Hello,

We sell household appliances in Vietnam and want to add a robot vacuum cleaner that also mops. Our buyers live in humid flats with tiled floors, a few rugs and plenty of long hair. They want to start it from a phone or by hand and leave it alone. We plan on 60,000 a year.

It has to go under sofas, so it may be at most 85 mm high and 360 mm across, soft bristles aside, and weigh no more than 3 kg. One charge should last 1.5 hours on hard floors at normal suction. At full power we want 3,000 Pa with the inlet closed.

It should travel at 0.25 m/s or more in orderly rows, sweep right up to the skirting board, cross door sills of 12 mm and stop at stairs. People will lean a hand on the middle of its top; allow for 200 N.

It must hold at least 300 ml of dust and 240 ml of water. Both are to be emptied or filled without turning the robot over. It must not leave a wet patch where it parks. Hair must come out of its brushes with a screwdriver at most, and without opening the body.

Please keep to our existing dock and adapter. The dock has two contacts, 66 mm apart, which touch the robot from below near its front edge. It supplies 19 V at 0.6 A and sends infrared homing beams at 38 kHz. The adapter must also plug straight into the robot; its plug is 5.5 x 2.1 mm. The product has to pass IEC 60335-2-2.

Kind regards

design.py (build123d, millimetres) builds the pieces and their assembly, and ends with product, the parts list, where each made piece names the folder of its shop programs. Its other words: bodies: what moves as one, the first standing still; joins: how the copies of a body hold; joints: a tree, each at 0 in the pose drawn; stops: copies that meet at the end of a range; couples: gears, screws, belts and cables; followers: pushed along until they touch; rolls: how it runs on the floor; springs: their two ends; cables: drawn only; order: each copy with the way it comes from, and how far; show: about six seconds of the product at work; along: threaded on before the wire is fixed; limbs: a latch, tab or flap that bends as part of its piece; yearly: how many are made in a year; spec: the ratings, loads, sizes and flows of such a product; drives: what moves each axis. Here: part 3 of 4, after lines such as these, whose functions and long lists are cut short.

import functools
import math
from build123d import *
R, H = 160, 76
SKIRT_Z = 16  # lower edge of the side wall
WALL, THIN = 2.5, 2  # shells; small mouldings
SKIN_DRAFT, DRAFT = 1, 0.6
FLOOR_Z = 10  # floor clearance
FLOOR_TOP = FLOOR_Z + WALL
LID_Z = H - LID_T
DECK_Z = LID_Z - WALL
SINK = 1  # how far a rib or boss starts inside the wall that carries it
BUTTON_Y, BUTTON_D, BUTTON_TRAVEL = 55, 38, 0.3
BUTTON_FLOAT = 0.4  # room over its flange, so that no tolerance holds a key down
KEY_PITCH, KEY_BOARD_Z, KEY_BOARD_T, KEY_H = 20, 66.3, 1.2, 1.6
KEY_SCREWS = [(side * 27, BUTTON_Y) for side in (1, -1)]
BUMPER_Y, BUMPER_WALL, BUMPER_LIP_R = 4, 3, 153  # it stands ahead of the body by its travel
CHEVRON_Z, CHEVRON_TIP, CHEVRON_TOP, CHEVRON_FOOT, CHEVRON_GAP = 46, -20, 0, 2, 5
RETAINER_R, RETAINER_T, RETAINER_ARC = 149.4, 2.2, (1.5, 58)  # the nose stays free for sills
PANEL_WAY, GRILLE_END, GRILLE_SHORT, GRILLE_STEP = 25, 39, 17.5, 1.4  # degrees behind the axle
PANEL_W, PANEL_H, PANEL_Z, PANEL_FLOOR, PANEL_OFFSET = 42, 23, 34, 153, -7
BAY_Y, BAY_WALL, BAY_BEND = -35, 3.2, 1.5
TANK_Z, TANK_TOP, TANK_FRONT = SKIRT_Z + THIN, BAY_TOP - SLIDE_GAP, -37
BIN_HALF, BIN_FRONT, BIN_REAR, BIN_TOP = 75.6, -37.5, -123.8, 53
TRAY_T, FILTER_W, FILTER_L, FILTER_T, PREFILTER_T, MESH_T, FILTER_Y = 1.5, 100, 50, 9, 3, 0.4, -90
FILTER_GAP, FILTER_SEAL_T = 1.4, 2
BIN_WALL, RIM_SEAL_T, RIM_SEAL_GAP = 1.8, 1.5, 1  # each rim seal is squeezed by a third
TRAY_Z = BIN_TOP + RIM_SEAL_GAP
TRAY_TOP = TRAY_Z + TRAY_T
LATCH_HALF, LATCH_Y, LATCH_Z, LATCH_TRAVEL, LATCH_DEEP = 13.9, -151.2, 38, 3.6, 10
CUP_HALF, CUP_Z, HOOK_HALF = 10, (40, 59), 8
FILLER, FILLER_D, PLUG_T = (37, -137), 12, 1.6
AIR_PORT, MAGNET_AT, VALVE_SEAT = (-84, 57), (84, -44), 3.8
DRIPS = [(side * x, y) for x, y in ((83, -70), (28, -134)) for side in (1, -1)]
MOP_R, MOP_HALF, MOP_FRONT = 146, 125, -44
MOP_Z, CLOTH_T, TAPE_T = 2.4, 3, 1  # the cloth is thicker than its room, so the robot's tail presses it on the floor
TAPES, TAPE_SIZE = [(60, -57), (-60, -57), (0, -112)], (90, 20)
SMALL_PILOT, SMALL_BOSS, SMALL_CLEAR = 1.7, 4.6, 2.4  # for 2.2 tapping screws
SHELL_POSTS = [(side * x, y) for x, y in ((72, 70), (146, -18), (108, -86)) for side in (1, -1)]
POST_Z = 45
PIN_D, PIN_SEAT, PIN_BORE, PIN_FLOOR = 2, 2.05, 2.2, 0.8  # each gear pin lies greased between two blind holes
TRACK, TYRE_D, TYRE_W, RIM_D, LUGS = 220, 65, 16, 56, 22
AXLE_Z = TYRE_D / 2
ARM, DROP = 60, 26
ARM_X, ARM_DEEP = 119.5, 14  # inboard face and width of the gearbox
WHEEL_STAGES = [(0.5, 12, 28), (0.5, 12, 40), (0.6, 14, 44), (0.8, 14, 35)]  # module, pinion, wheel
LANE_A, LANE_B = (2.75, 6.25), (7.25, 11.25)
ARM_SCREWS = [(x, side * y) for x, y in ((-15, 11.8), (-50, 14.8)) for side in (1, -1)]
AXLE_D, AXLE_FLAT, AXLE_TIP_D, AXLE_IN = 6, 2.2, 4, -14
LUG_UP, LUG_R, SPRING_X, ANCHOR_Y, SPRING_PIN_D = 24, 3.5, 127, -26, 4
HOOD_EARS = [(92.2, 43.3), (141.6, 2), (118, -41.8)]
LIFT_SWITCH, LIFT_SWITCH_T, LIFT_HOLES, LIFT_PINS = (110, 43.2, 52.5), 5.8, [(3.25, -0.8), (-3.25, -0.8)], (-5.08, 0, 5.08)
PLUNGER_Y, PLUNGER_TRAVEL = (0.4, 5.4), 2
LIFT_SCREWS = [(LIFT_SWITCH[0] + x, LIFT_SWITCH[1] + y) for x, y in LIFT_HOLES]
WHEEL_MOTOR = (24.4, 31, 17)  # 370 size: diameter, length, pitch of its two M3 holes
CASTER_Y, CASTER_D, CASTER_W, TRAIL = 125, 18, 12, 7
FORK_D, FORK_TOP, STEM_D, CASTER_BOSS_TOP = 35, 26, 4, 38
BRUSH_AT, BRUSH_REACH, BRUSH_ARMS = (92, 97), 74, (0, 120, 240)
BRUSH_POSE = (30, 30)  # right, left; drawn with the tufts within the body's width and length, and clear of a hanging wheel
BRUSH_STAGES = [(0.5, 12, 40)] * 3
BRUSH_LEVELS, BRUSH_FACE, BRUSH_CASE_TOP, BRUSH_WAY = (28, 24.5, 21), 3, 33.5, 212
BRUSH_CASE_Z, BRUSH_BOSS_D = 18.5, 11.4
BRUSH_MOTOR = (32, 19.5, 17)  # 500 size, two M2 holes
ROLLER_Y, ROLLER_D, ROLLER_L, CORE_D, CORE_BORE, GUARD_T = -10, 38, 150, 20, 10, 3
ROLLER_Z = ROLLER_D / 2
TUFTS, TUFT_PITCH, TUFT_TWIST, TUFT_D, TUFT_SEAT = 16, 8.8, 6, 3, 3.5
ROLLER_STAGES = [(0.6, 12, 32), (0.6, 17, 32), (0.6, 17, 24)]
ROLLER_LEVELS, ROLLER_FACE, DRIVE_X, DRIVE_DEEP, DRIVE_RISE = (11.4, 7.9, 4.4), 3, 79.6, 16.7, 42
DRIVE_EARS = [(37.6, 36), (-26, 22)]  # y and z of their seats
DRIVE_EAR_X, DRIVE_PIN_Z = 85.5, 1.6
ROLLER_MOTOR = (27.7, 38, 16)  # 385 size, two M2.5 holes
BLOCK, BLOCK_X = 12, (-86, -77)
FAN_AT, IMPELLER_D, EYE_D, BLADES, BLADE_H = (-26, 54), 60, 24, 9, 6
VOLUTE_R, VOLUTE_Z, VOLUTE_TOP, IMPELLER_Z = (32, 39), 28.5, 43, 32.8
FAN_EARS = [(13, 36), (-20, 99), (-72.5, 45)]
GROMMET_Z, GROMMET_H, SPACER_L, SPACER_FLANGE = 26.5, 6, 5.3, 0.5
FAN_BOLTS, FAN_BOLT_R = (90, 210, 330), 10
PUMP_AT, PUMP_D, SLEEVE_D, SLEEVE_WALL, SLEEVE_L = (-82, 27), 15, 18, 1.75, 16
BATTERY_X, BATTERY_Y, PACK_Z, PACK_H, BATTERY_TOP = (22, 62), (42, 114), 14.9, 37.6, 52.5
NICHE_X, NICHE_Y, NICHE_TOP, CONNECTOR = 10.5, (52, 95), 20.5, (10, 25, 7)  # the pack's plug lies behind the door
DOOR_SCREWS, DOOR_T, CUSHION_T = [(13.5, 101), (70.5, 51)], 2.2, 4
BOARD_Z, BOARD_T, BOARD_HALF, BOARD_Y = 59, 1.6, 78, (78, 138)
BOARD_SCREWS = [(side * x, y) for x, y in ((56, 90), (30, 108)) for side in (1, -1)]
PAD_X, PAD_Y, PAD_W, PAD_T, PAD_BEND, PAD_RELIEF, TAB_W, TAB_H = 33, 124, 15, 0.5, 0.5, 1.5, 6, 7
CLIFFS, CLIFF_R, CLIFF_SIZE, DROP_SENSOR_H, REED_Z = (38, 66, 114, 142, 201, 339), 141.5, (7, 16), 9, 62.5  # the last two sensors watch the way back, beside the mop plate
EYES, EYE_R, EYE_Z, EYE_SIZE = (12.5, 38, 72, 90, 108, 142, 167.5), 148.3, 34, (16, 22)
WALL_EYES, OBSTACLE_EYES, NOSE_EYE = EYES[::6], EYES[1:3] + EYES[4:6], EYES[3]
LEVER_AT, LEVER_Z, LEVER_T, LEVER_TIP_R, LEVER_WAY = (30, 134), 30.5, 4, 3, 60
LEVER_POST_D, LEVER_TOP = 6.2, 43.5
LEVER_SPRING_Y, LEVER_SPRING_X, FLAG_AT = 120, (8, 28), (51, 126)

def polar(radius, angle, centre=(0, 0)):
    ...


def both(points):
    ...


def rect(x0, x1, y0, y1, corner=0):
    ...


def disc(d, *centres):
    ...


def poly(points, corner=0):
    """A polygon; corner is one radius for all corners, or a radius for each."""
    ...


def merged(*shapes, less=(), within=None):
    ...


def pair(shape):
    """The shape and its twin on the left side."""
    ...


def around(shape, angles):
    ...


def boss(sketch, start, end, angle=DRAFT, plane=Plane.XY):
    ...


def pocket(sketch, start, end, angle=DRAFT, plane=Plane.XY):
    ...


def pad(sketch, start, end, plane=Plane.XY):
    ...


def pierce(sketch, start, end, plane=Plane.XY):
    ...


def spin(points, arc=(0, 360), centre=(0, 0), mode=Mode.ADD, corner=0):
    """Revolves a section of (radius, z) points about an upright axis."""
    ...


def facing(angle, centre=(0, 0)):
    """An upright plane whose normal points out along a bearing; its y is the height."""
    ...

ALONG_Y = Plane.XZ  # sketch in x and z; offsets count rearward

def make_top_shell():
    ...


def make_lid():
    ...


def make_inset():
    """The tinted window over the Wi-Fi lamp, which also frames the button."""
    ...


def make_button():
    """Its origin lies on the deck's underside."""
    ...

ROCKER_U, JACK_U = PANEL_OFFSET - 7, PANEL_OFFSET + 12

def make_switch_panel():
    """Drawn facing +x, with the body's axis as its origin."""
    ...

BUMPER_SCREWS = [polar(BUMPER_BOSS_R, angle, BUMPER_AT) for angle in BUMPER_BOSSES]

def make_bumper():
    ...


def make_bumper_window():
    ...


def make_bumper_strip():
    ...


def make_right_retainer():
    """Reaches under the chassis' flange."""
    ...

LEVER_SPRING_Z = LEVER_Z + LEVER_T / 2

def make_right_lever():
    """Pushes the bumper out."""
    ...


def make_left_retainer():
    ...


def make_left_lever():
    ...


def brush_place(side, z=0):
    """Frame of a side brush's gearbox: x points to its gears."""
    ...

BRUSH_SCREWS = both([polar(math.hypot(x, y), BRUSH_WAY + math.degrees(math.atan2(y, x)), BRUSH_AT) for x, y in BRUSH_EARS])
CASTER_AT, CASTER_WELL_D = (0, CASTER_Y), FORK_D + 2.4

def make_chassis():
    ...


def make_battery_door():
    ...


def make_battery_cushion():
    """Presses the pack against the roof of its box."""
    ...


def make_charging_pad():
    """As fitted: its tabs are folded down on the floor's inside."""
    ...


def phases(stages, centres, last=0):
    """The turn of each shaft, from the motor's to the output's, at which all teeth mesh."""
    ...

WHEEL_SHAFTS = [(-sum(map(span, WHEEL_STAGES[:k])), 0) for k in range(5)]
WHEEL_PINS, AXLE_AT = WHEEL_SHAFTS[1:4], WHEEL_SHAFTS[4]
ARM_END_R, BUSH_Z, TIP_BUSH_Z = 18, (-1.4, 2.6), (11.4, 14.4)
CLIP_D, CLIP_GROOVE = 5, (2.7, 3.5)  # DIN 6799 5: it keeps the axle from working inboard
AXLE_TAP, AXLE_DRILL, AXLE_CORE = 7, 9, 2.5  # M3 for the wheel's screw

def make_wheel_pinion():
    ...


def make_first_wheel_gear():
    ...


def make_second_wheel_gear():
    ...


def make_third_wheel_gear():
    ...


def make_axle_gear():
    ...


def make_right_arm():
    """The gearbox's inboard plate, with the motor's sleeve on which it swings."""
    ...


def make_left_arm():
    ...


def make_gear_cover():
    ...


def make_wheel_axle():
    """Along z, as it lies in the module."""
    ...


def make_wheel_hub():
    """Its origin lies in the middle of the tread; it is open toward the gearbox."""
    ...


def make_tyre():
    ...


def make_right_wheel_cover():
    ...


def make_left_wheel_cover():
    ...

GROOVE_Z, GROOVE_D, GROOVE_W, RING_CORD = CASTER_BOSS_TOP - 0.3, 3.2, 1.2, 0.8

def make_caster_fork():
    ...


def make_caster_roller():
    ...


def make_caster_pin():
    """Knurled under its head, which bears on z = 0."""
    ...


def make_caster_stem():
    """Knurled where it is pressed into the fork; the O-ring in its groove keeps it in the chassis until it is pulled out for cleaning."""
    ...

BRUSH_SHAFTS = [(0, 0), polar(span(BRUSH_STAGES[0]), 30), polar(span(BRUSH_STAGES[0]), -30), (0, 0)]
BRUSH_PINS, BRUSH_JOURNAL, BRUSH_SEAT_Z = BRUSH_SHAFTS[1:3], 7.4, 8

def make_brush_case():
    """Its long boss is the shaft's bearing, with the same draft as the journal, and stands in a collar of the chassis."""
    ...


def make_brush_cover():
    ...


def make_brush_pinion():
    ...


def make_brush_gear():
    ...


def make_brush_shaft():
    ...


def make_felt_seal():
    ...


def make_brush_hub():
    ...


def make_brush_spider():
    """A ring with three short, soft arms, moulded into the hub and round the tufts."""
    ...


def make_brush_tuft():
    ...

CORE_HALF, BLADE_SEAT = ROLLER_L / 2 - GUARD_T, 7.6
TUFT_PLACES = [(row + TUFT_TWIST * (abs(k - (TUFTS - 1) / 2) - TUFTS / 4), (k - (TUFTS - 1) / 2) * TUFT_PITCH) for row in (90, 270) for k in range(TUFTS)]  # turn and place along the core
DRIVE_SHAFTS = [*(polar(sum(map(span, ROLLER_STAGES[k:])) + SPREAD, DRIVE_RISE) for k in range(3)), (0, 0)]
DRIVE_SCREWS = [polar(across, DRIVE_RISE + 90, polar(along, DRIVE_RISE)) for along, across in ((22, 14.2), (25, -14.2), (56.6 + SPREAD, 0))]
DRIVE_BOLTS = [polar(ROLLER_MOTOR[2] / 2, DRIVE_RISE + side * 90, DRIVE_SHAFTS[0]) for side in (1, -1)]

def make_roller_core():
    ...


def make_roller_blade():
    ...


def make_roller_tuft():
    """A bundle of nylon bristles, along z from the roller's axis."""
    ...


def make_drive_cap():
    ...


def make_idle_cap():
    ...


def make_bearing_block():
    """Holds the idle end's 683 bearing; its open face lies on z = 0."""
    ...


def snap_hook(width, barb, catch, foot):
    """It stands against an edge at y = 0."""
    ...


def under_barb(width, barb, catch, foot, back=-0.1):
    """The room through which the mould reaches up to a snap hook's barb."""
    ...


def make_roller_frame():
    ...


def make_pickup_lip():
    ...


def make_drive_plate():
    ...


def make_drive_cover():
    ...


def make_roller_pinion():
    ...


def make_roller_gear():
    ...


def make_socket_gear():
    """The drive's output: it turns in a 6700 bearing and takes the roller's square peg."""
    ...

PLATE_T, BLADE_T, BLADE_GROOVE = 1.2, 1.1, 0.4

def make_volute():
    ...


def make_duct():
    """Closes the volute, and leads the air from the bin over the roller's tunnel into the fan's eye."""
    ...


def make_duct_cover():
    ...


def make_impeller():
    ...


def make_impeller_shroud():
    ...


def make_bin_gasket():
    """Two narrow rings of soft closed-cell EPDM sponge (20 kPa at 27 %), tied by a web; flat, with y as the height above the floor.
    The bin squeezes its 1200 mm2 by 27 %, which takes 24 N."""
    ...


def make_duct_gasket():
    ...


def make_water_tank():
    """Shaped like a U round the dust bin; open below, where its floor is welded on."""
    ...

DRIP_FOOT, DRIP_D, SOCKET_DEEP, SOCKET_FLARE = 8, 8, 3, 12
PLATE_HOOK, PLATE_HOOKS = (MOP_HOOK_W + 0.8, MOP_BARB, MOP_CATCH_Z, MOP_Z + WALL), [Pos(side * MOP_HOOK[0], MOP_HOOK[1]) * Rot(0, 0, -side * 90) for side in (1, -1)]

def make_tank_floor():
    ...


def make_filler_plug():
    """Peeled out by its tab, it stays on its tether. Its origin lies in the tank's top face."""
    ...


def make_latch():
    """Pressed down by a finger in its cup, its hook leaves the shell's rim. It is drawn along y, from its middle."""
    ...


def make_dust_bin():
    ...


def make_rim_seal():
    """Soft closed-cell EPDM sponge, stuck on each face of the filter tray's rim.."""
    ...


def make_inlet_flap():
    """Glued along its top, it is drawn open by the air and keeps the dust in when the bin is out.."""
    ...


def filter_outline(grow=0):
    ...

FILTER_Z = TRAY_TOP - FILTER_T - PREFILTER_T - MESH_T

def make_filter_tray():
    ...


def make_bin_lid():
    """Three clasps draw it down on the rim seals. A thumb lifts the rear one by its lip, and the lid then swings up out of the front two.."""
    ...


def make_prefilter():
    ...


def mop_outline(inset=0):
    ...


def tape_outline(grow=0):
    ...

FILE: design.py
def make_mop_plate():
    """Four short, flared sockets take the drag on the tank's drip tubes, and let it tilt off them."""
    top = MOP_Z + WALL
    ribs = merged(*(rect(x - 0.6, x + 0.6, -120, MOP_FRONT - 3) for x in (-56, 0, 56)), merged(mop_outline(1), less=[mop_outline(2.2)]))
    with BuildPart() as plate:
        pad(mop_outline(), MOP_Z, top)
        pad(ribs, top, top + 2)
        boss(disc(DRIP_D + 3.8, *DRIPS), top, DRIP_FOOT + SOCKET_DEEP)
        pocket(disc(DRIP_D + 0.25, *DRIPS), DRIP_FOOT, DRIP_FOOT + SOCKET_DEEP, -SOCKET_FLARE)
        pocket(disc(7, *DRIPS), DRIP_FOOT, top)
        pierce(disc(2, *DRIPS), MOP_Z, top)
        add([place * under_barb(*PLATE_HOOK) for place in PLATE_HOOKS], mode=Mode.SUBTRACT)
        add([place * snap_hook(*PLATE_HOOK) for place in PLATE_HOOKS])
        pierce(merged(*(Pos(at) * tape_outline(0.5) for at in TAPES)), MOP_Z, MOP_Z + TAPE_T)
    return plate.part


def make_mop_cloth():
    with BuildPart() as cloth:
        pad(mop_outline(-1), 0, CLOTH_T)
    return cloth.part


def make_air_nozzle():
    """Snaps into the bay's wall, takes the hose and seals on the tank's air valve."""
    with BuildPart() as nozzle:
        spin([(1.8, -9), (2.8, -9), (2.9, -4.6), (3.8, -3.2), (3.8, -2.35), (3.2, -2.35), (3.2, 0), (4.5, 0), (4.5, 1.2), (2.8, 3.1), (1, 3.1), (1, -4), (1.8, -4)])
    return nozzle.part


def make_pump_sleeve():
    with BuildPart() as sleeve:
        pad(merged(disc(SLEEVE_D), less=[disc(SLEEVE_D - 2 * SLEEVE_WALL)]), 0, SLEEVE_L)
    return sleeve.part


# ---------------------------------------------------------------- circuit boards

MAIN_CORNERS = [(BOARD_HALF, BOARD_Y[0]), (BOARD_HALF, 120), (48, BOARD_Y[1]), (-48, BOARD_Y[1]), (-BOARD_HALF, 120), (-BOARD_HALF, BOARD_Y[0])]
KEY_CORNERS = [(32, BUTTON_Y - 17), (32, BUTTON_Y + 17), (-38, BUTTON_Y + 17), (-38, BUTTON_Y - 17)]
EYE_CORNERS = [(EYE_SIZE[0] / 2, 0), (EYE_SIZE[0] / 2, EYE_SIZE[1]), (-EYE_SIZE[0] / 2, EYE_SIZE[1]), (-EYE_SIZE[0] / 2, 0)]
ENCODER_CORNERS = [(5, -11), (11, -5), (11, 12), (8, 19), (-8, 19), (-11, 12), (-11, -5), (-5, -11)]
ENCODER_HOLE, ENCODER_T, TERMINAL_HOLE, TERMINALS = 7, 1.2, 1.6, [(8.5, 0), (-8.5, 0)]
KEY_MOUTH, ENCODER_MOUTH = (KEY_CORNERS[2][0], BUTTON_Y), (0, ENCODER_CORNERS[3][1])
SOCKETS = {  # of the main board: the mouth's place on the edge, and the way it faces
    **{name: ((x, BOARD_Y[0]), (0, -1)) for name, x in dict(button=-56, pump=-43, fan=9, battery=22, switch=33.5, roller=42.5, jack=51.5, reed=60).items()},
    **{name: ((x, BOARD_Y[1]), (0, 1)) for name, x in {"left front": -30, "pads": -10, "nose": 10, "right front": 30}.items()},
    **{f"{hand} {name}": ((side * BOARD_HALF, y), (side, 0)) for side, hand in ((1, "right"), (-1, "left")) for name, y in dict(wheel=87, brush=99.2, flank=111.4).items()},
}


def bare_board(corners, thickness, holes=None):
    with BuildPart() as board:
        pad(poly(corners), 0, thickness)
        if holes:
            pierce(holes, 0, thickness)
    return board.part


def make_main_board():
    return bare_board(MAIN_CORNERS, BOARD_T, disc(SMALL_CLEAR, *BOARD_SCREWS))


def make_button_board():
    return bare_board(KEY_CORNERS, KEY_BOARD_T, disc(SMALL_CLEAR, *KEY_SCREWS))


def make_sensor_board():
    """Sees obstacles."""
    return bare_board(EYE_CORNERS, BOARD_T)


def make_wall_board():
    """Sees the wall, and the dock's beacon from the side."""
    return bare_board(EYE_CORNERS, BOARD_T)


def make_nose_board():
    """Sees obstacles, and steers along the dock's beams by two receivers."""
    return bare_board(EYE_CORNERS, BOARD_T)


def make_encoder_board():
    return bare_board(ENCODER_CORNERS, ENCODER_T, merged(disc(ENCODER_HOLE), disc(TERMINAL_HOLE, *TERMINALS)))


# ---------------------------------------------------------------- springs and bought parts


def tube(outer, bore, start, end):
    with BuildPart() as part:
        pad(merged(disc(outer), less=[disc(bore)] if bore else []), start, end)
    return part.part


# Outer diameter, wire and fitted length
WHEEL_SPRING = (8, 1.1, ARM - ANCHOR_Y + SPRING_PIN_D)  # inside its hooks, which go round the pins' far faces
LEVER_SPRING = (5, 0.5, LEVER_SPRING_X[1] - LEVER_SPRING_X[0] - 0.05)
LATCH_SPRING = (5.4, 0.5, LATCH_Z - TANK_Z)


def coil(outer, wire, length):
    return tube(outer, outer - 2 * wire, 0, length)


def make_wheel_spring():
    return coil(*WHEEL_SPRING)


def make_lever_spring():
    return coil(*LEVER_SPRING)


def make_latch_spring():
    return coil(*LATCH_SPRING)


def pan_screw(d, length, head, height, point=0):
    """Cross-recessed pan head; with a point it cuts its own thread."""
    tip = [(0, -length), (d / 10, -length), (d / 2, point - length)] if point else [(0, -length), (d * 0.38, -length), (d / 2, d * 0.12 - length)]
    with BuildPart() as screw:
        spin([*tip, (d / 2, 0), (head / 2, 0), (head / 2, height * 0.55), (head * 0.32, height), (0, height)])
        pierce(around(rect(-head * 0.26, head * 0.26, -d / 9, d / 9), (0, 90)), height * 0.45, height)
    return screw.part


def dowel(d, length):
    with BuildPart() as pin:
        pad(disc(d), 0, length)
        chamfer(pin.edges().filter_by(GeomType.CIRCLE), d / 10)
    return pin.part

def can_motor(size, pilot, shaft, thread, terminals=TERMINALS):
    """A brushed motor's case: its face on z = 0, the case below, two tapped holes on y."""
    d, length, pitch = size
    with BuildPart() as case:
        pad(disc(d), -length, 0)
        chamfer(case.edges().filter_by(GeomType.CIRCLE), 0.6)
        pad(disc(pilot), 0, 1.5)
        pad(disc(6.2), -length - 2, -length)
        pad(disc(1.5, *terminals), -length - 3.5, -length)
        pierce(disc(shaft + 0.06), -length - 2, 1.5)
        pierce(disc(thread, (0, pitch / 2), (0, -pitch / 2)), -3.5, 0)
    return case.part


def make_fan_stator():
    """Flange, driver and bearing tube of the outer-rotor motor; its face on z = 0."""
    with BuildPart() as stator:
        pad(disc(36), -4, 0)
        pad(disc(8.8), 0, 1.8)
        pad(disc(21), -12.5, -4)
        pierce(disc(3.06), -12.5, 1.8)
        pierce(disc(2, *(polar(FAN_BOLT_R, angle) for angle in FAN_BOLTS)), -3.5, 0)
    return stator.part


def make_fan_rotor():
    with BuildPart() as rotor:
        spin([(0, -14.2), (12, -14.2), (13, -13.2), (13, -4.6), (10.8, -4.6), (10.8, -13), (1.5, -13), (1.5, 10), (0, 10)])
    return rotor.part


def make_grommet():
    with BuildPart() as grommet:
        spin([(2, 0), (3.8, 0), (3.8, 2), (3.05, 2), (3.05, 4), (3.8, 4), (3.8, GROMMET_H), (2, GROMMET_H)])
    return grommet.part


def flanged(outer, bore, flange, start, shoulder, end):
    """A bush whose flange runs from start to shoulder."""
    with BuildPart() as bush:
        spin([(bore / 2, start), (flange / 2, start), (flange / 2, shoulder), (outer / 2, shoulder), (outer / 2, end), (bore / 2, end)])
    return bush.part


def make_battery():
    """Four 18650 cells, two by two, with their protection board in a sleeve."""
    with BuildPart() as pack:
        pad(rect(-18.7, 18.7, 0, PACK_H, 9.2), -35, 35, ALONG_Y)
    return pack.part


def make_pump():
    with BuildPart() as pump:
        spin([(0, 0), (PUMP_D / 2, 0), (PUMP_D / 2, 20), (PUMP_D / 2 + 1, 20), (PUMP_D / 2 + 1, 33), (1.6, 33), (1.5, 38), (0, 38)])
    return pump.part


def make_drop_sensor():
    """Emitter and detector look down through two tubes; its shoulder lies on z = 0."""
    deep, wide = CLIFF_SIZE
    with BuildPart() as sensor:
        pad(rect(-deep / 2, deep / 2, -wide / 2, wide / 2, 1.5), -WALL, 0)
        pad(rect(-deep / 2, deep / 2, -wide / 2 - 1, wide / 2 + 1, 1.5), 0, DROP_SENSOR_H)
        pierce(disc(3, (0, 4), (0, -4)), -WALL, 2)
    return sensor.part


def make_lift_switch():
    """Subminiature microswitch, lying flat with its plunger toward +y. It trips at 0.8; the dropped arm presses it by 1.5."""
    with BuildPart() as switch:
        pad(rect(-6.4, 6.4, -3.3, 3.2), 0, LIFT_SWITCH_T)
        pad(merged(*(rect(x - 0.45, x + 0.45, -6.5, -3.3) for x in LIFT_PINS)), 2.7, 3.1)
        pierce(disc(2.1, *LIFT_HOLES), 0, LIFT_SWITCH_T)
        pierce(disc(2.5, (0, 2.9)), -3.2, PLUNGER_TRAVEL - PLUNGER_Y[0], ALONG_Y)
    return switch.part


def make_key_switch():
    with BuildPart() as switch:
        pad(rect(-2.6, 2.6, -2.6, 2.6, 0.5), 0, KEY_H)
        pierce(disc(2.1), 1 - BUTTON_TRAVEL, KEY_H)
    return switch.part


def make_light_gate():
    """Slotted photo-interrupter, hanging from z = 0 with its slot along y."""
    with BuildPart() as gate:
        pad(rect(-6.5, 6.5, -3, 3), -10.8, 0)
        pierce(rect(-2.5, 2.5, -3, 3), -10.8, -2.8)
    return gate.part


def make_rocker_switch():
    with BuildPart() as switch:
        pad(rect(-9.5, 9.5, -6.35, 6.35), -11, 0)
        pad(rect(-10.5, 10.5, -7.5, 7.5, 1), 0, 2)
        pad(poly([(-8.3, 2), (8.3, 2), (8.3, 5), (0, 3.2), (-8.3, 3)]), -5, 5, ALONG_Y)
        pad(pair(rect(3.1, 3.9, -2.4, 2.4)), -17.1, -11)
    return switch.part


def make_jack():
    with BuildPart() as jack:
        spin([(0, -13), (3.25, -13), (3.25, -8), (4, -8), (4, 0), (5, 0), (5, 2), (2.85, 2), (2.85, -7), (1, -7), (1, 0), (0, 0)])
    return jack.part


def make_jack_nut():
    with BuildPart() as nut:
        with BuildSketch():
            RegularPolygon(5.5, 6, major_radius=False)
            Circle(4, mode=Mode.SUBTRACT)
        extrude(amount=2)
    return nut.part


def make_clip():
    with BuildPart() as clip:
        pad(merged(disc(11), less=[disc(CLIP_D), poly([(2.1, 0), (2.1, -2), (2.9, -6), (-2.9, -6), (-2.1, -2), (-2.1, 0)])]), 0, 0.7)
    return clip.part


def make_o_ring():
    with BuildPart() as ring:
        Torus((GROOVE_D + RING_CORD) / 2, RING_CORD / 2)
    return ring.part


def make_duckbill():
    """Its bead catches behind a 2 mm wall; it passes along -z."""
    with BuildPart() as valve:
        spin([(0, -5.5), (0.5, -5.5), (2.4, -2.5), (2.4, -2.05), (2.05, -2.05), (2.05, 0), (3.2, 0), (3.2, 1), (1.1, 1), (1.1, -2.2), (0, -4.6)])
    return valve.part


def make_filter():
    with BuildPart() as element:
        pad(filter_outline(), 0, FILTER_T)
        pleats = merged(*(poly([(x - 1.6, FILTER_T), (x, 2), (x + 1.6, FILTER_T)]) for x in range(-44, 45, 4)))
        pierce(pleats, -FILTER_Y - FILTER_L / 2 + 2, -FILTER_Y + FILTER_L / 2 - 2, ALONG_Y)
    return element.part


def make_filter_seal():
    """The foam band round the filter's frame."""
    with BuildPart() as seal:
        pad(merged(filter_outline(FILTER_SEAL_T), less=[filter_outline()]), 1, FILTER_T - 1)
    return seal.part


def slab(outline, thickness):
    with BuildPart() as part:
        pad(outline, 0, thickness)
    return part.part


# ---------------------------------------------------------------- places

SIDES = (1, -1)  # right, then left
FLIP = Rot(180, 0, 0)
ARMS = [Plane((side * ARM_X, ARM, AXLE_Z), (0, 1, 0), (side, 0, 0)).location for side in SIDES]
WHEELS = [arm * Pos(*AXLE_AT, TRACK / 2 - ARM_X) for arm in ARMS]
BRUSHES = [brush_place(side) for side in SIDES]
SPIDERS = [Pos(side * BRUSH_AT[0], BRUSH_AT[1]) * Rot(0, 0, angle) for side, angle in zip(SIDES, BRUSH_POSE)]
ROLLER = Plane((0, ROLLER_Y, ROLLER_Z), (0, 1, 0), (1, 0, 0)).location
DRIVE = ROLLER * Pos(0, 0, DRIVE_X)
ROLLER_MOTOR_AT = DRIVE * Pos(*DRIVE_SHAFTS[0]) * Rot(0, 0, DRIVE_RISE)
PANEL = facing(-PANEL_WAY).location * Pos(0, PANEL_Z, PANEL_FLOOR)
WHEEL_TURNS, ROLLER_TURNS = phases(WHEEL_STAGES, WHEEL_SHAFTS), phases(ROLLER_STAGES, DRIVE_SHAFTS)
BRUSH_TURNS = [phases(BRUSH_STAGES, BRUSH_SHAFTS, pose - way) for pose, way in zip(BRUSH_POSE, (BRUSH_WAY, 180 - BRUSH_WAY))]
CONNECTOR_AT = (NICHE_X + 0.8 + CONNECTOR[0] / 2, NICHE_Y[0] + 21.5, FLOOR_Z + DOOR_T)
BRUSH_MOTOR_Z, ENCODER_Z, MAGNET_Z = BRUSH_CASE_TOP + THIN, -WHEEL_MOTOR[1] - 2, -WHEEL_MOTOR[1] - 8.2
KEYS = [(0, BUTTON_Y + side * KEY_PITCH / 2, KEY_BOARD_Z + KEY_BOARD_T) for side in SIDES]


def on_shaft(shafts, turns, k, z):
    return Pos(*shafts[k], z) * Rot(0, 0, turns[k])


def eye_place(bearing):
    return facing(bearing).location * Pos(0, EYE_Z, EYE_R)


def on_wall(y, z, way, draft):
    """A frame on a drafted cross wall that passes through (y, z) and faces forward (1) or rearward (-1); its y is the height."""
    lean = math.radians(draft)
    return Plane((0, y + way * z * math.tan(lean), 0), (-way, 0, 0), (0, way * math.cos(lean), math.sin(lean))).location


BAY_FACE, BAY_BACK = on_wall(BAY_Y, FLOOR_TOP - SINK, -1, 0.55), on_wall(BAY_Y + BAY_WALL, FLOOR_TOP - SINK, 1, 0.55)

if __name__ == "__main__":
    long_screw, screw, small_screw, short_screw = pan_screw(2.9, 13, 5.5, 2.4, 2.3), pan_screw(2.9, 9.5, 5.5, 2.4, 2.3), pan_screw(2.2, 9.5, 4.2, 1.8, 1.8), pan_screw(2.2, 6.5, 4.2, 1.8, 1.8)
    m3, m3_long, m25, m2 = pan_screw(3, 5, 5.6, 2.4), pan_screw(3, 8, 5.6, 2.4), pan_screw(2.5, 5, 5, 2.1), pan_screw(2, 5, 4, 1.6)
    pin_12, pin_14 = dowel(PIN_D, 12), dowel(PIN_D, 14)

    def copies(piece, places):
        return [place * piece for place in places]

    def spots(points, z, turn=Location()):
        return [Pos(*point, z) * turn for point in points]

    def each(frames, *places):
        return [frame * place for frame in frames for place in places]

    assembly = Compound(children=[
        make_chassis(),  # Chassis-1
        make_top_shell(),  # Top shell-1
        Pos(0, 0, LID_Z) * make_lid(),  # Lid-1
        Pos(0, 0, LID_Z) * make_inset(),  # Inset-1
        Pos(0, BUTTON_Y, DECK_Z) * make_button(),  # Button-1
        Pos(0, 0, KEY_BOARD_Z) * make_button_board(),  # Button board-1
        *copies(make_key_switch(), map(Pos, KEYS)),  # Key switch
        *copies(tube(2, 0, 1, KEY_H + 0.4), map(Pos, KEYS)),  # Key plunger
        *copies(short_screw, spots(KEY_SCREWS, KEY_BOARD_Z, FLIP)),  # Button board screw
        Rot(0, 0, -PANEL_WAY) * make_switch_panel(),  # Switch panel-1
        PANEL * Pos(ROCKER_U, 0) * make_rocker_switch(),  # Main switch-1
        PANEL * Pos(JACK_U, 0) * make_jack(),  # Charging jack-1
        PANEL * Pos(JACK_U, 0, -THIN - 2) * make_jack_nut(),  # Jack nut-1
        *copies(screw, spots(SHELL_POSTS, POST_Z - WALL, FLIP)),  # Shell screw

        make_bumper(),  # Bumper-1
        make_bumper_window(),  # Bumper window-1
        make_bumper_strip(),  # Bumper strip-1
        make_right_retainer(),  # Right retainer-1
        make_left_retainer(),  # Left retainer-1
        *copies(small_screw, spots(BUMPER_SCREWS, SKIRT_Z - RETAINER_T, FLIP)),  # Retainer screw
        make_right_lever(),  # Right lever-1
        make_left_lever(),  # Left lever-1
        *copies(make_lever_spring(), [Pos(side * LEVER_SPRING_X[0], LEVER_SPRING_Y, LEVER_SPRING_Z) * Rot(0, side * 90, 0) for side in SIDES]),  # Lever spring
        *copies(tube(7, 3.2, 0, 0.5), spots(both([LEVER_AT]), LEVER_TOP + 0.2)),  # Lever washer
        *copies(screw, spots(both([LEVER_AT]), LEVER_TOP + 0.7)),  # Lever screw

        ARMS[0] * make_right_arm(),  # Right arm-1
        ARMS[1] * make_left_arm(),  # Left arm-1
        *copies(make_gear_cover(), ARMS),  # Gear cover
        *copies(small_screw, each(ARMS, *spots(ARM_SCREWS, 0, FLIP))),  # Gear cover screw
        *copies(can_motor(WHEEL_MOTOR, 6.2, 2, 3), ARMS),  # Wheel motor
        *copies(tube(2, 0, MAGNET_Z, LANE_A[1] + 0.5), ARMS),  # Wheel motor shaft
        *copies(m3, each(ARMS, *spots([(0, side * WHEEL_MOTOR[2] / 2) for side in SIDES], THIN))),  # Wheel motor screw
        *copies(make_encoder_board(), [arm * Rot(0, 0, turn) * Pos(0, 0, ENCODER_Z) * Rot(0, 180, 0) for arm, turn in zip(ARMS, (0, 180))]),  # Encoder board
        *copies(tube(16, 2.04, MAGNET_Z, MAGNET_Z + 3), ARMS),  # Encoder magnet
        *copies(make_wheel_pinion(), each(ARMS, on_shaft(WHEEL_SHAFTS, WHEEL_TURNS, 0, LANE_A[0] - 0.25))),  # Wheel pinion
        *copies(make_first_wheel_gear(), each(ARMS, on_shaft(WHEEL_SHAFTS, WHEEL_TURNS, 1, LANE_A[0]))),  # First wheel gear
        *copies(make_second_wheel_gear(), each(ARMS, on_shaft(WHEEL_SHAFTS, WHEEL_TURNS, 2, LANE_B[1]) * FLIP)),  # Second wheel gear
        *copies(make_third_wheel_gear(), each(ARMS, on_shaft(WHEEL_SHAFTS, WHEEL_TURNS, 3, LANE_A[0]))),  # Third wheel gear
        *copies(make_axle_gear(), each(ARMS, Pos(*AXLE_AT, LANE_B[1]) * FLIP)),  # Axle gear
        *copies(pin_12, each(ARMS, *spots(WHEEL_PINS, PIN_FLOOR))),  # Wheel gear pin
        *copies(tube(9, AXLE_D + 0.04, *BUSH_Z), each(ARMS, Pos(*AXLE_AT))),  # Axle bush
        *copies(flanged(7, AXLE_TIP_D + 0.04, 9, TIP_BUSH_Z[0], ARM_DEEP - THIN, TIP_BUSH_Z[1]), each(ARMS, Pos(*AXLE_AT))),  # Axle tip bush
        *copies(make_wheel_axle(), each(ARMS, Pos(*AXLE_AT))),  # Wheel axle
        *copies(make_clip(), each(ARMS, Pos(*AXLE_AT, CLIP_GROOVE[0] + 0.05))),  # Axle clip
        *copies(make_wheel_hub(), WHEELS),  # Wheel hub
        *copies(make_tyre(), WHEELS),  # Tyre
        *copies(m3_long, each(ARMS, Pos(*AXLE_AT, AXLE_IN - THIN) * FLIP)),  # Wheel screw
        *copies(make_wheel_spring(), spots(both([(SPRING_X, ANCHOR_Y - SPRING_PIN_D / 2)]), AXLE_Z + LUG_UP, Rot(-90, 0, 0))),  # Wheel spring
        make_right_wheel_cover(),  # Right wheel cover-1
        make_left_wheel_cover(),  # Left wheel cover-1
        *copies(screw, spots(both(HOOD_EARS), AXLE_Z + THIN)),  # Wheel cover screw
        *copies(make_lift_switch(), spots(both([LIFT_SWITCH[:2]]), LIFT_SWITCH[2])),  # Lift switch
        *copies(tube(2.4, 0, *PLUNGER_Y), spots(both([LIFT_SWITCH[:2]]), LIFT_SWITCH[2] + 2.9, Rot(-90, 0, 0))),  # Lift plunger
        *copies(pan_screw(2, 10, 3.5, 1.4), spots(both(LIFT_SCREWS), LIFT_SWITCH[2], FLIP)),  # Lift switch screw

        Pos(*CASTER_AT) * make_caster_fork(),  # Caster fork-1
        Pos(*CASTER_AT) * make_caster_stem(),  # Caster stem-1
        Pos(0, CASTER_Y - TRAIL, CASTER_D / 2) * Rot(0, 90, 0) * make_caster_roller(),  # Caster roller-1
        Pos(CASTER_W / 2 + 2.7, CASTER_Y - TRAIL, CASTER_D / 2) * Rot(0, 90, 0) * make_caster_pin(),  # Caster pin-1
        Pos(*CASTER_AT, GROOVE_Z + GROOVE_W / 2) * make_o_ring(),  # Caster ring-1

        *copies(make_brush_case(), BRUSHES),  # Brush case
        *copies(make_brush_cover(), BRUSHES),  # Brush cover
        *copies(small_screw, spots(BRUSH_SCREWS, BRUSH_MOTOR_Z)),  # Brush case screw
        *copies(can_motor(BRUSH_MOTOR, 6.2, 2, 2), each(BRUSHES, Pos(0, 0, BRUSH_MOTOR_Z) * FLIP)),  # Brush motor
        *copies(tube(2, 0, BRUSH_LEVELS[0], BRUSH_MOTOR_Z + BRUSH_MOTOR[1]), BRUSHES),  # Brush motor shaft
        *copies(m2, each(BRUSHES, *spots([(0, side * BRUSH_MOTOR[2] / 2) for side in SIDES], BRUSH_CASE_TOP, FLIP))),  # Brush motor screw
        *copies(make_brush_pinion(), [case * on_shaft(BRUSH_SHAFTS, turns, 0, BRUSH_LEVELS[0]) for case, turns in zip(BRUSHES, BRUSH_TURNS)]),  # Brush pinion
        *copies(make_brush_gear(), [case * on_shaft(BRUSH_SHAFTS, turns, k + 1, BRUSH_LEVELS[k] + BRUSH_FACE) * FLIP for case, turns in zip(BRUSHES, BRUSH_TURNS) for k in (0, 1)]),  # Brush gear
        *copies(pin_14, each(BRUSHES, *spots(BRUSH_PINS, BRUSH_CASE_Z + PIN_FLOOR))),  # Brush gear pin
        *copies(make_brush_shaft(), SPIDERS),  # Brush shaft
        *copies(make_felt_seal(), spots(both([BRUSH_AT]), FLOOR_Z - 0.5)),  # Felt seal
        *copies(make_brush_hub(), SPIDERS),  # Brush hub
        *copies(make_brush_spider(), SPIDERS),  # Brush spider
        *copies(make_brush_tuft(), each(SPIDERS, *(Rot(0, 0, angle) for angle in BRUSH_ARMS))),  # Brush tuft
        *copies(short_screw, spots(both([BRUSH_AT]), BRUSH_SEAT_Z - 1.5, FLIP)),  # Brush screw

        ROLLER * make_roller_core(),  # Roller core-1
        *copies(make_roller_blade(), [ROLLER, ROLLER * Rot(0, 0, 180)]),  # Roller blade
        *copies(make_roller_tuft(), [ROLLER * Pos(0, 0, z) * facing(turn).location for turn, z in TUFT_PLACES]),  # Roller tuft
        ROLLER * Pos(0, 0, CORE_HALF) * make_drive_cap(),  # Drive cap-1
        ROLLER * FLIP * Pos(0, 0, CORE_HALF) * make_idle_cap(),  # Idle cap-1
        ROLLER * Pos(0, 0, BLOCK_X[1] - 3) * dowel(3, 10),  # Roller pin-1
        ROLLER * Pos(0, 0, BLOCK_X[1] - 3) * tube(4.3, 3, 0, 3),  # Idle bearing inner-1
        ROLLER * Pos(0, 0, BLOCK_X[1] - 3) * tube(7, 4.4, 0, 3),  # Idle bearing outer-1
        ROLLER * Pos(0, 0, BLOCK_X[1]) * FLIP * make_bearing_block(),  # Bearing block-1
        make_roller_frame(),  # Roller frame-1
        make_pickup_lip(),  # Pickup lip-1
        DRIVE * make_drive_plate(),  # Drive plate-1
        DRIVE * make_drive_cover(),  # Drive cover-1
        *copies(small_screw, each([DRIVE], *spots(DRIVE_SCREWS, 0, FLIP))),  # Drive cover screw
        *copies(screw, [Pos(DRIVE_EAR_X, y, z + THIN + 0.22) for y, z in DRIVE_EARS]),  # Drive screw
        ROLLER_MOTOR_AT * can_motor(ROLLER_MOTOR, 10, 2.3, 2.5),  # Roller motor-1
        ROLLER_MOTOR_AT * tube(2.3, 0, -ROLLER_MOTOR[1] - 2, ROLLER_LEVELS[0] + ROLLER_FACE),  # Roller motor shaft-1
        *copies(m25, each([DRIVE], *spots(DRIVE_BOLTS, THIN))),  # Roller motor screw
        DRIVE * on_shaft(DRIVE_SHAFTS, ROLLER_TURNS, 0, ROLLER_LEVELS[0] - 0.1) * make_roller_pinion(),  # Roller pinion-1
        *copies(make_roller_gear(), [DRIVE * on_shaft(DRIVE_SHAFTS, ROLLER_TURNS, k + 1, ROLLER_LEVELS[k] + ROLLER_FACE) * FLIP for k in (0, 1)]),  # Roller gear
        *copies(pin_14, each([DRIVE], *spots(DRIVE_SHAFTS[1:3], DRIVE_PIN_Z))),  # Roller gear pin
        DRIVE * make_socket_gear(),  # Socket gear-1
        DRIVE * Pos(0, 0, DRIVE_DEEP - PIN_FLOOR - 10) * dowel(PIN_D, 10),  # Socket gear pin-1
        DRIVE * tube(12.3, 10, 0, 4),  # Drive bearing inner-1
        DRIVE * tube(15, 12.4, 0, 4),  # Drive bearing outer-1

        make_volute(),  # Volute-1
        make_duct(),  # Duct-1
        make_duct_cover(),  # Duct cover-1
        Pos(*FAN_AT, VOLUTE_Z) * make_fan_stator(),  # Fan stator-1
        Pos(*FAN_AT, VOLUTE_Z) * make_fan_rotor(),  # Fan rotor-1
        *copies(m2, spots([polar(FAN_BOLT_R, angle, FAN_AT) for angle in FAN_BOLTS], VOLUTE_Z + THIN)),  # Fan motor screw
        Pos(*FAN_AT, IMPELLER_Z) * make_impeller(),  # Impeller-1
        Pos(*FAN_AT, IMPELLER_Z + PLATE_T + BLADE_H) * make_impeller_shroud(),  # Impeller shroud-1
        *copies(make_grommet(), spots(FAN_EARS, GROMMET_Z)),  # Grommet
        *copies(flanged(4, 3.1, 7.5, SPACER_L + SPACER_FLANGE, SPACER_L, 0), spots(FAN_EARS, GROMMET_Z)),  # Grommet spacer
        *copies(long_screw, spots(FAN_EARS, GROMMET_Z + SPACER_L + SPACER_FLANGE)),  # Fan screw
        BAY_BACK * make_duct_gasket(),  # Duct gasket-1
        BAY_FACE * make_bin_gasket(),  # Bin gasket-1

        make_water_tank(),  # Water tank-1
        make_tank_floor(),  # Tank floor-1
        Pos(*FILLER, TANK_TOP) * make_filler_plug(),  # Filler plug-1
        *copies(make_duckbill(), spots(DRIPS, TANK_Z)),  # Drip valve
        on_wall(TANK_FRONT, TANK_Z, 1, SKIN_DRAFT) * Pos(-AIR_PORT[0], AIR_PORT[1]) * make_duckbill(),  # Air valve-1
        Pos(*MAGNET_AT, TANK_TOP - 3.1) * tube(6, 0, 0, 3),  # Tank magnet-1
        make_latch(),  # Latch-1
        Pos(0, LATCH_Y, TANK_Z) * make_latch_spring(),  # Latch spring-1
        make_dust_bin(),  # Dust bin-1
        on_wall(BIN_FRONT - BIN_WALL, BIN_TOP, -1, DRAFT) * make_inlet_flap(),  # Inlet flap-1
        make_filter_tray(),  # Filter tray-1
        *copies(make_rim_seal(), [Pos(0, 0, TRAY_Z - RIM_SEAL_T), Pos(0, 0, TRAY_TOP)]),  # Rim seal
        Pos(0, 0, FILTER_Z) * slab(filter_outline(0.5), MESH_T),  # Filter mesh-1
        Pos(0, 0, FILTER_Z + MESH_T) * make_prefilter(),  # Prefilter-1
        Pos(0, 0, TRAY_TOP - FILTER_T) * make_filter(),  # Filter-1
        Pos(0, 0, TRAY_TOP - FILTER_T) * make_filter_seal(),  # Filter seal-1
        make_bin_lid(),  # Bin lid-1
        make_mop_plate(),  # Mop plate-1
        *copies(slab(tape_outline(), TAPE_T), spots(TAPES, MOP_Z)),  # Hook tape
        make_mop_cloth(),  # Mop cloth-1
        Pos(*PUMP_AT, FLOOR_TOP) * make_pump_sleeve(),  # Pump sleeve-1
        Pos(*PUMP_AT, FLOOR_TOP + 1) * make_pump(),  # Pump-1
        BAY_FACE * Pos(*AIR_PORT) * make_air_nozzle(),  # Air nozzle-1

        Pos(sum(BATTERY_X) / 2, sum(BATTERY_Y) / 2, PACK_Z) * make_battery(),  # Battery-1
        Pos(CONNECTOR_AT) * slab(rect(-CONNECTOR[0] / 2, CONNECTOR[0] / 2, -CONNECTOR[1] / 2, CONNECTOR[1] / 2, 0.8), CONNECTOR[2]),  # Battery connector-1
        make_battery_door(),  # Battery door-1
        Pos(0, 0, FLOOR_Z + DOOR_T) * make_battery_cushion(),  # Battery cushion-1
        *copies(short_screw, spots(DOOR_SCREWS, 13, FLIP)),  # Door screw
        *copies(make_charging_pad(), spots(both([(PAD_X, PAD_Y)]), FLOOR_Z - PAD_T)),  # Charging pad
        Pos(0, 0, BOARD_Z) * make_main_board(),  # Main board-1
        *copies(short_screw, spots(BOARD_SCREWS, BOARD_Z + BOARD_T)),  # Board screw
        *copies(make_light_gate(), spots(both([FLAG_AT]), BOARD_Z)),  # Light gate
        *copies(make_sensor_board(), map(eye_place, OBSTACLE_EYES)),  # Sensor board
        *copies(make_wall_board(), map(eye_place, WALL_EYES)),  # Wall board
        eye_place(NOSE_EYE) * make_nose_board(),  # Nose board-1
        *copies(make_drop_sensor(), [Rot(0, 0, angle) * Pos(CLIFF_R, 0, FLOOR_TOP) for angle in CLIFFS]),  # Drop sensor
        BAY_BACK * Pos(-MAGNET_AT[0], REED_Z) * slab(rect(-1.6, 1.6, -7, 7, 0.5), 3),  # Reed switch-1
    ])


# ---------------------------------------------------------------- product


def made(name, material, finish, **more):
    return {name: {"folder": name.lower().replace(" ", "_"), "material": material, "finish": finish, **more}}


def bought(what, *names, **more):
    return {name: {"bought": what, **more} for name in names}


def motor(what, case, shaft, grams, d, pitch, holes):
    threads = [{"male": False, "d": d, "pitch": pitch, "from": [*hole, 0], "to": [*hole, -3.5]} for hole in holes]
    return bought(what, case, material="steel", finish="zinc steel", grams=grams, threads=threads) | bought(what, shaft, material="steel", finish="steel")


def face_holes(size):
    return [(0, side * size[2] / 2) for side in SIDES]


def run(name, count, group=1):
    """The names of the group-th run of count copies."""
    return [f"{name}-{count * (group - 1) + k + 1}" for k in range(count)]


def nth(k, *names):
    return [f"{name}-{k}" for name in names]


def joined(names, to, how):
    return [[name, to, how] for name in names]


def hinge(name, on, moves, at, axis, **more):
    return {"name": name, "type": "hinge", "on": on, "moves": moves, "at": list(at), "axis": list(axis), **more}


def slide(name, on, moves, at, axis, travel, **more):
    return {"name": name, "type": "slide", "on": on, "moves": moves, "at": list(at), "axis": list(axis), "range": [0, travel], **more}


def put(names, way=None, travel=None, **more):
    step = {"put": [names] if isinstance(names, str) else names, **more}
    return step | {"from": list(way), "travel": travel} if way else step


def fit(name, steps, way=None, travel=None, **more):
    """Builds a group aside, then puts it in."""
    return [{"group": name, "steps": steps}, put("@" + name, way, travel, **more)]


def point(frame, *at):
    return list((frame * Pos(*at)).position)


UP, DOWN, AHEAD, BEHIND, RIGHT, LEFT = (0, 0, 1), (0, 0, -1), (0, 1, 0), (0, -1, 0), (1, 0, 0), (-1, 0, 0)
BLACK, GREY, SMOKE, NATURAL, POM = "black plastic", "dark grey plastic", "#0c141c plastic", "white plastic", "acetal (POM)"
HEPA = "pleated HEPA filter 100x50x9 with a foam edge seal"
EYE_BOARDS = [*run("Sensor board", len(OBSTACLE_EYES)), *run("Wall board", len(WALL_EYES)), "Nose board-1"]
HANDS = [(1, 1, "right"), (2, -1, "left")]  # number of the copy, side, name

pieces = {
    **made("Chassis", "PC-ABS V0", BLACK), **made("Top shell", "PC-ABS", "#1b1c1e plastic"), **made("Lid", "PC", "#10244a plastic"), **made("Inset", "PC", "#0b0c0e plastic"),
    **made("Button", "PC", "#33383c plastic"), **made("Switch panel", "ABS", GREY), **made("Bumper", "PC-ABS", "#1b1c1e plastic"), **made("Bumper window", "PC", "#0b0c0e plastic"),
    **made("Bumper strip", "rubber EPDM", "black rubber"), **made("Right retainer", "ABS", BLACK), **made("Left retainer", "ABS", BLACK), **made("Right lever", POM, BLACK), **made("Left lever", POM, BLACK),
    **made("Right arm", "PA6-GF30", GREY), **made("Left arm", "PA6-GF30", GREY), **made("Gear cover", "ABS", GREY), **made("Right wheel cover", "ABS", BLACK), **made("Left wheel cover", "ABS", BLACK),
    **made("Wheel pinion", POM, NATURAL), **made("First wheel gear", "PA6", NATURAL), **made("Second wheel gear", POM, NATURAL), **made("Third wheel gear", "PA6", NATURAL), **made("Axle gear", POM, NATURAL),
    **made("Wheel axle", "free-cutting steel 11SMnPb30", "nickel"), **made("Wheel hub", "ABS", BLACK), **made("Tyre", "TPU", "dark grey rubber"),
    **made("Caster fork", "PA6", BLACK), **made("Caster roller", POM, GREY), **made("Caster stem", "cold-heading steel C10C", "nickel"), **made("Caster pin", "cold-heading steel C10C", "nickel"),
    **made("Brush case", "PA6", BLACK), **made("Brush cover", "ABS", BLACK), **made("Brush pinion", POM, NATURAL), **made("Brush gear", "PA6", NATURAL), **made("Brush shaft", POM, NATURAL),
    **made("Felt seal", "felt", "grey felt"), **made("Brush hub", POM, BLACK), **made("Brush spider", "TPE", "black rubber"),
    **made("Roller core", "ABS", GREY), **made("Roller blade", "TPE", "#2a7fa8 rubber"), **made("Drive cap", POM, GREY), **made("Idle cap", POM, GREY), **made("Bearing block", POM, GREY),
    **made("Roller frame", "ABS", GREY), **made("Pickup lip", "rubber EPDM", "grey rubber"), **made("Drive plate", "ABS", GREY), **made("Drive cover", "ABS", GREY),
    **made("Roller pinion", POM, NATURAL), **made("Roller gear", "PA6", NATURAL), **made("Socket gear", POM, NATURAL),
    **made("Volute", "ABS", GREY), **made("Duct", "ABS", GREY), **made("Duct cover", "ABS", GREY), **made("Impeller", "PA6-GF30", BLACK), **made("Impeller shroud", "PA6-GF30", BLACK),
    **made("Duct gasket", "foam", "dark grey foam"), **made("Bin gasket", "foam", "dark grey foam"), **made("Rim seal", "foam", "dark grey foam"),
    **made("Water tank", "ABS", SMOKE), **made("Tank floor", "ABS", SMOKE), **made("Filler plug", "silicone", "#2a7fa8 rubber"), **made("Latch", POM, GREY),
    **made("Dust bin", "ABS", "clear"), **made("Inlet flap", "rubber EPDM", "grey rubber"), **made("Filter tray", "ABS", GREY), **made("Prefilter", "foam", "dark grey foam"), **made("Bin lid", "ABS", "clear"),
    **made("Mop plate", "ABS", GREY), **made("Mop cloth", "fabric", "light grey fabric"), **made("Pump sleeve", "silicone", "grey rubber"), **made("Air nozzle", "silicone", "grey rubber"),
    **made("Battery door", "PC-ABS V0", BLACK), **made("Battery cushion", "foam", "dark grey foam"), **made("Charging pad", "brass C260", "nickel", set=True),
    **made("Main board", "FR4", "green"), **made("Button board", "FR4", "green"), **made("Sensor board", "FR4", "green"), **made("Wall board", "FR4", "green"), **made("Nose board", "FR4", "green"), **made("Encoder board", "FR4", "green"),
    **made("Wheel spring", "stainless steel 304", "stainless steel"), **made("Lever spring", "stainless steel 304", "stainless steel"), **made("Latch spring", "stainless steel 304", "stainless steel"),
    **bought("TAPPING 2.9x9.5", "Shell screw", "Lever screw", "Wheel cover screw", "Drive screw"), **bought("TAPPING 2.9x13", "Fan screw"),
    **bought("TAPPING 2.2x9.5", "Retainer screw", "Gear cover screw", "Brush case screw", "Drive cover screw"), **bought("TAPPING 2.2x6.5", "Button board screw", "Brush screw", "Door screw", "Board screw"),
    **bought("ISO7045 M3x5", "Wheel motor screw"), **bought("ISO7045 M3x8", "Wheel screw"), **bought("ISO7045 M2.5x5", "Roller motor screw"), **bought("ISO7045 M2x5", "Brush motor screw", "Fan motor screw"),
    **bought("ISO7089 M3", "Lever washer"), **bought("DIN6799 5", "Axle clip"), **bought("ORING 3.2x0.8", "Caster ring"), **bought("MAGNET 6x3", "Tank magnet"), **bought("SWITCH rocker", "Main switch"), **bought("JACK 5.5x2.1", "Charging jack"),
    **bought("ISO2338 2x12", "Wheel gear pin"), **bought("ISO2338 2x14", "Brush gear pin", "Roller gear pin"), **bought("ISO2338 2x10", "Socket gear pin"), **bought("ISO2338 3x10", "Roller pin"),
    **bought("BEARING 683", "Idle bearing inner", "Idle bearing outer"), **bought("ball bearing 6700-2RS 10x15x4", "Drive bearing inner", "Drive bearing outer", material="steel", finish="steel", grams=0.9),

    **bought("sintered bronze bush 6x9x4", "Axle bush", material="bronze", finish="bronze", grams=1), **bought("flanged sintered bronze bush 4x7x3", "Axle tip bush", material="bronze", finish="bronze", grams=0.5),
    **bought("flanged steel spacer 3.1x4x5.3", "Grommet spacer", material="steel", finish="zinc steel"),
    **bought("thread-forming screw for plastics 2x10", "Lift switch screw", material="steel", finish="zinc steel", threads=[{"male": True, "d": 2, "pitch": -0.8, "from": [0, 0, 0], "to": [0, 0, -10]}]),
    **bought("panel nut M8x1", "Jack nut", material="brass", finish="nickel", grams=0.9, threads=[{"male": False, "d": 8, "pitch": 1, "from": [0, 0, 0], "to": [0, 0, 2]}]),
    **motor("brushed DC motor RC-370, 12 V 4 W, 5400 rpm at 5 mNm, stall 24 mNm 1.5 A, knurled shaft", "Wheel motor", "Wheel motor shaft", 51, 3, 0.5, face_holes(WHEEL_MOTOR)),
    **motor("brushed DC motor RF-500, 12 V 1.5 W, 5500 rpm at 1.3 mNm, stall 6 mNm 0.5 A, knurled shaft", "Brush motor", "Brush motor shaft", 45, 2, 0.4, face_holes(BRUSH_MOTOR)),
    **motor("brushed DC motor RS-385, 14.4 V 10 W, 8500 rpm at 8 mNm, stall 45 mNm 3 A, knurled shaft", "Roller motor", "Roller motor shaft", 72, 2.5, 0.45, face_holes(ROLLER_MOTOR)),
    **motor("brushless outer-rotor fan motor with driver and two ball bearings, 14.4 V 25 W, 22000 rpm, knurled shaft", "Fan stator", "Fan rotor", 32, 2, 0.4, [polar(FAN_BOLT_R, angle) for angle in FAN_BOLTS]),
    **bought("six-pole ferrite ring magnet 16x2x3, magnetised on its face", "Encoder magnet", material="ferrite", finish="dark grey", grams=2.8),
    **bought("subminiature long-stroke microswitch 12.8x6.5x5.8, 2 mm of travel, 30 V 0.1 A", "Lift switch", "Lift plunger", material="PBT", finish=BLACK),
    **bought("tactile switch 5.2x5.2 with its own spring, 12 V 50 mA", "Key switch", "Key plunger", material="PA6", finish=BLACK),
    **bought("slotted photo-interrupter ITR9608, 3.3 V 10 mA", "Light gate", material="PC", finish=BLACK, grams=0.6),
    **bought("infrared drop sensor module with daylight filter, four leads (emitter fed apart), 3.3 V 15 mA", "Drop sensor", material="PC", finish=BLACK, grams=2),
    **bought("moulded reed switch, 10 to 15 AT, 24 V 0.1 A", "Reed switch", material="PBT", finish=BLACK, grams=0.4),
    **bought("lithium-ion battery pack 4S1P 18650, 14.4 V 2600 mAh, 8 A peak, with protection board, thermistor and fuse", "Battery", material="cells", finish="#2a66c8 plastic", grams=200),
    **bought("latching inline plug and socket, Micro-Fit 3 ways, 18 AWG, 30 V 8.5 A", "Battery connector", material="PA6", finish=BLACK, grams=2),
    **bought("miniature diaphragm air pump, 5 V 0.5 W, 0.5 l/min, with check valve", "Pump", material="ABS", finish=NATURAL, grams=15),
    **bought("silicone duckbill check valve 4 mm, opens at 2 kPa", "Drip valve", "Air valve", material="silicone", finish="#2a7fa8 rubber", grams=0.1),
    **bought("rubber grommet 4x6x7.6", "Grommet", material="rubber", finish="black rubber", grams=0.3),
    **bought("nylon bristle tuft 0.2 x 64", "Brush tuft", material="nylon bristles", finish="dark grey plastic", grams=0.3),
    **bought("stapled nylon bristle tuft 0.15 x 13", "Roller tuft", material="nylon bristles", finish=BLACK, grams=0.08),
    **bought(HEPA, "Filter", material="paper", finish="white paper", grams=12), **bought(HEPA, "Filter seal", material="foam", finish="dark grey foam", grams=0.3),
    **bought("nylon filter mesh 101x51", "Filter mesh", material="fabric", finish="white fabric", grams=0.6),
    **bought("hook-and-loop tape 20x90", "Hook tape", material="fabric", finish="black fabric", grams=1),
}
pieces["Wheel axle"]["threads"] = [{"male": False, "d": 3, "pitch": 0.5, "from": [0, 0, AXLE_IN], "to": [0, 0, AXLE_IN + AXLE_TAP]}]

bodies = {
    "chassis": ["Chassis-1"],
    "button": ["Button-1", *run("Key plunger", 2)],
    "bumper": [*nth(1, "Bumper", "Bumper window", "Bumper strip", "Right retainer", "Left retainer"), *run("Retainer screw", 4)],
    "caster": nth(1, "Caster fork", "Caster stem", "Caster pin", "Caster ring"),
    "caster roller": ["Caster roller-1"],
    "roller": [*nth(1, "Roller core", "Drive cap", "Idle cap", "Roller pin", "Idle bearing inner", "Socket gear", "Drive bearing inner"), *run("Roller blade", 2), *run("Roller tuft", 2 * TUFTS)],
    "fan": nth(1, "Fan rotor", "Impeller", "Impeller shroud"),
    "cassette": [*nth(1, "Water tank", "Tank floor", "Filler plug", "Air valve", "Tank magnet", "Latch spring", "Dust bin", "Inlet flap", "Filter tray", "Filter mesh", "Prefilter", "Filter", "Filter seal", "Bin lid", "Mop plate", "Mop cloth"), *run("Rim seal", 2), *run("Drip valve", 4), *run("Hook tape", 3)],
    "latch": ["Latch-1"],
}
joints = [
    # The button only lies on the plungers, and rocks to press either key alone
    slide("button", "chassis", "button", (0, BUTTON_Y, H), DOWN, BUTTON_TRAVEL, holds_by=["Key plunger-1", "Key switch-1"]) | {"range": [-BUTTON_FLOAT, BUTTON_TRAVEL]},
    # Hit off centre, the bumper also yaws and shifts 0.5 sideways, and trips one lever alone
    slide("bumper", "chassis", "bumper", (0, R, CHEVRON_Z), BEHIND, BUMPER_Y),
    hinge("caster swivel", "chassis", "caster", (*CASTER_AT, FORK_TOP), UP),
    hinge("caster roller", "caster", "caster roller", (0, CASTER_Y - TRAIL, CASTER_D / 2), LEFT),
    hinge("roller", "chassis", "roller", (0, ROLLER_Y, ROLLER_Z), LEFT),  # its underside sweeps rearward, up the lip and into the inlet
    hinge("fan", "chassis", "fan", (*FAN_AT, IMPELLER_Z), UP),
    slide("cassette", "chassis", "cassette", (0, BIN_REAR, SKIRT_Z), BEHIND, 130, comes_out=True, after={"latch": LATCH_TRAVEL}, holds_by=["Latch-1", "Top shell-1"]),
    slide("latch", "cassette", "latch", (0, LATCH_Y, CUP_Z[0]), DOWN, LATCH_TRAVEL),
]
stops = [
    *({"joint": "bumper", "at": at, "between": ["Right retainer-1", "Chassis-1"]} for at in (0, BUMPER_Y)),
    {"joint": "latch", "at": 0, "between": ["Latch-1", "Water tank-1"]}, {"joint": "latch", "at": LATCH_TRAVEL, "between": ["Latch-1", "Tank floor-1"]},
    {"joint": "button", "at": -BUTTON_FLOAT, "between": ["Button-1", "Top shell-1"]}, {"joint": "button", "at": BUTTON_TRAVEL, "between": ["Key plunger-1", "Key switch-1"]},
    {"joint": "cassette", "at": 0, "between": ["Tank floor-1", "Chassis-1"]},
]
springs = [{"copy": "Latch spring-1", "from": ["cassette", [0, LATCH_Y, TANK_Z]], "to": ["latch", [0, LATCH_Y, LATCH_Z]]}]
drives = [
    {"joint": "roller", "by": ["Roller motor-1", "Roller motor shaft-1"], "rated": 0.04, "peak": 0.2, "speed": 7200, "brake": False},
    {"joint": "fan", "by": ["Fan stator-1", "Fan rotor-1"], "rated": 0.008, "peak": 0.01, "speed": 132000, "brake": False},
]
couples, followers = [], []
joins = [  # the machine screws come with a locking patch
    *joined(["Lid-1", "Inset-1", "Switch panel-1"], "Top shell-1", "glue"), *joined(run("Key switch", 2), "Button board-1", "solder"),
    ["Main switch-1", "Switch panel-1", "press"],  # it snaps in by its own catches
    *joined(["Bumper window-1", "Bumper strip-1"], "Bumper-1", "glue"), *joined(["Caster stem-1", "Caster pin-1"], "Caster fork-1", "press"),
    *joined(run("Roller tuft", 2 * TUFTS), "Roller core-1", "press"),  # each is folded round a staple that bites into the core
    *joined(["Drive cap-1", "Idle cap-1"], "Roller core-1", "press"), ["Roller pin-1", "Idle cap-1", "press"], ["Idle bearing inner-1", "Roller pin-1", "press"], ["Idle bearing outer-1", "Bearing block-1", "press"],
    ["Drive bearing inner-1", "Socket gear-1", "press"], ["Drive bearing outer-1", "Drive plate-1", "press"], ["Roller pinion-1", "Roller motor shaft-1", "press"],
    ["Roller frame-1", "Chassis-1", "snap"], ["Pickup lip-1", "Roller frame-1", "glue"],
    ["Impeller-1", "Fan rotor-1", "press"], ["Impeller shroud-1", "Impeller-1", "weld"], *joined(["Volute-1", "Duct cover-1"], "Duct-1", "weld"), *joined(run("Grommet", 3), "Volute-1", "snap"),
    *joined(["Duct gasket-1", "Bin gasket-1", *run("Felt seal", 2)], "Chassis-1", "glue"), ["Battery cushion-1", "Battery door-1", "glue"], ["Battery connector-1", "Battery door-1", "rests"],
    *joined(["Reed switch-1", *run("Drop sensor", len(CLIFFS)), *EYE_BOARDS], "Chassis-1", "glue"),  # hot melt
    *joined(run("Charging pad", 2), "Chassis-1", "stake"), ["Air nozzle-1", "Chassis-1", "snap"], ["Pump sleeve-1", "Chassis-1", "press"], ["Pump-1", "Pump sleeve-1", "press"],
    ["Tank floor-1", "Water tank-1", "weld"], *joined(["Filler plug-1", "Air valve-1"], "Water tank-1", "snap"), ["Tank magnet-1", "Water tank-1", "glue"], *joined([*run("Drip valve", 4), "Mop plate-1"], "Tank floor-1", "snap"),
    ["Dust bin-1", "Tank floor-1", "snap"], ["Inlet flap-1", "Dust bin-1", "glue"], *joined(run("Rim seal", 2), "Filter tray-1", "glue"), ["Bin lid-1", "Dust bin-1", "snap"],
    *joined(run("Hook tape", 3), "Mop plate-1", "glue"), *joined(run("Light gate", 2), "Main board-1", "solder"),
    *joined(run("Hook tape", 3), "Mop cloth-1", "sew"),  # the hooks only cling to the cloth, which peels off for washing
]


def gear_train(name, on, stages, centres, axis, gears, riders):
    """Bodies, hinges and couples of a train, from its motor (gears[0]) to the driven joint called name (gears[-1])."""
    shafts = [f"{name} motor", *(f"{name} gear {k}" for k in range(1, len(stages))), name]
    for k, (_, pinion, wheel) in enumerate(stages):
        bodies[shafts[k]] = [gears[k], *(riders if k == 0 else [])]
        joints.append(hinge(shafts[k], on, shafts[k], centres[k], axis))
        couples.insert(0, {"follows": shafts[k], "drive": shafts[k + 1], "ratio": -wheel / pinion, "between": [gears[k], gears[k + 1]]})
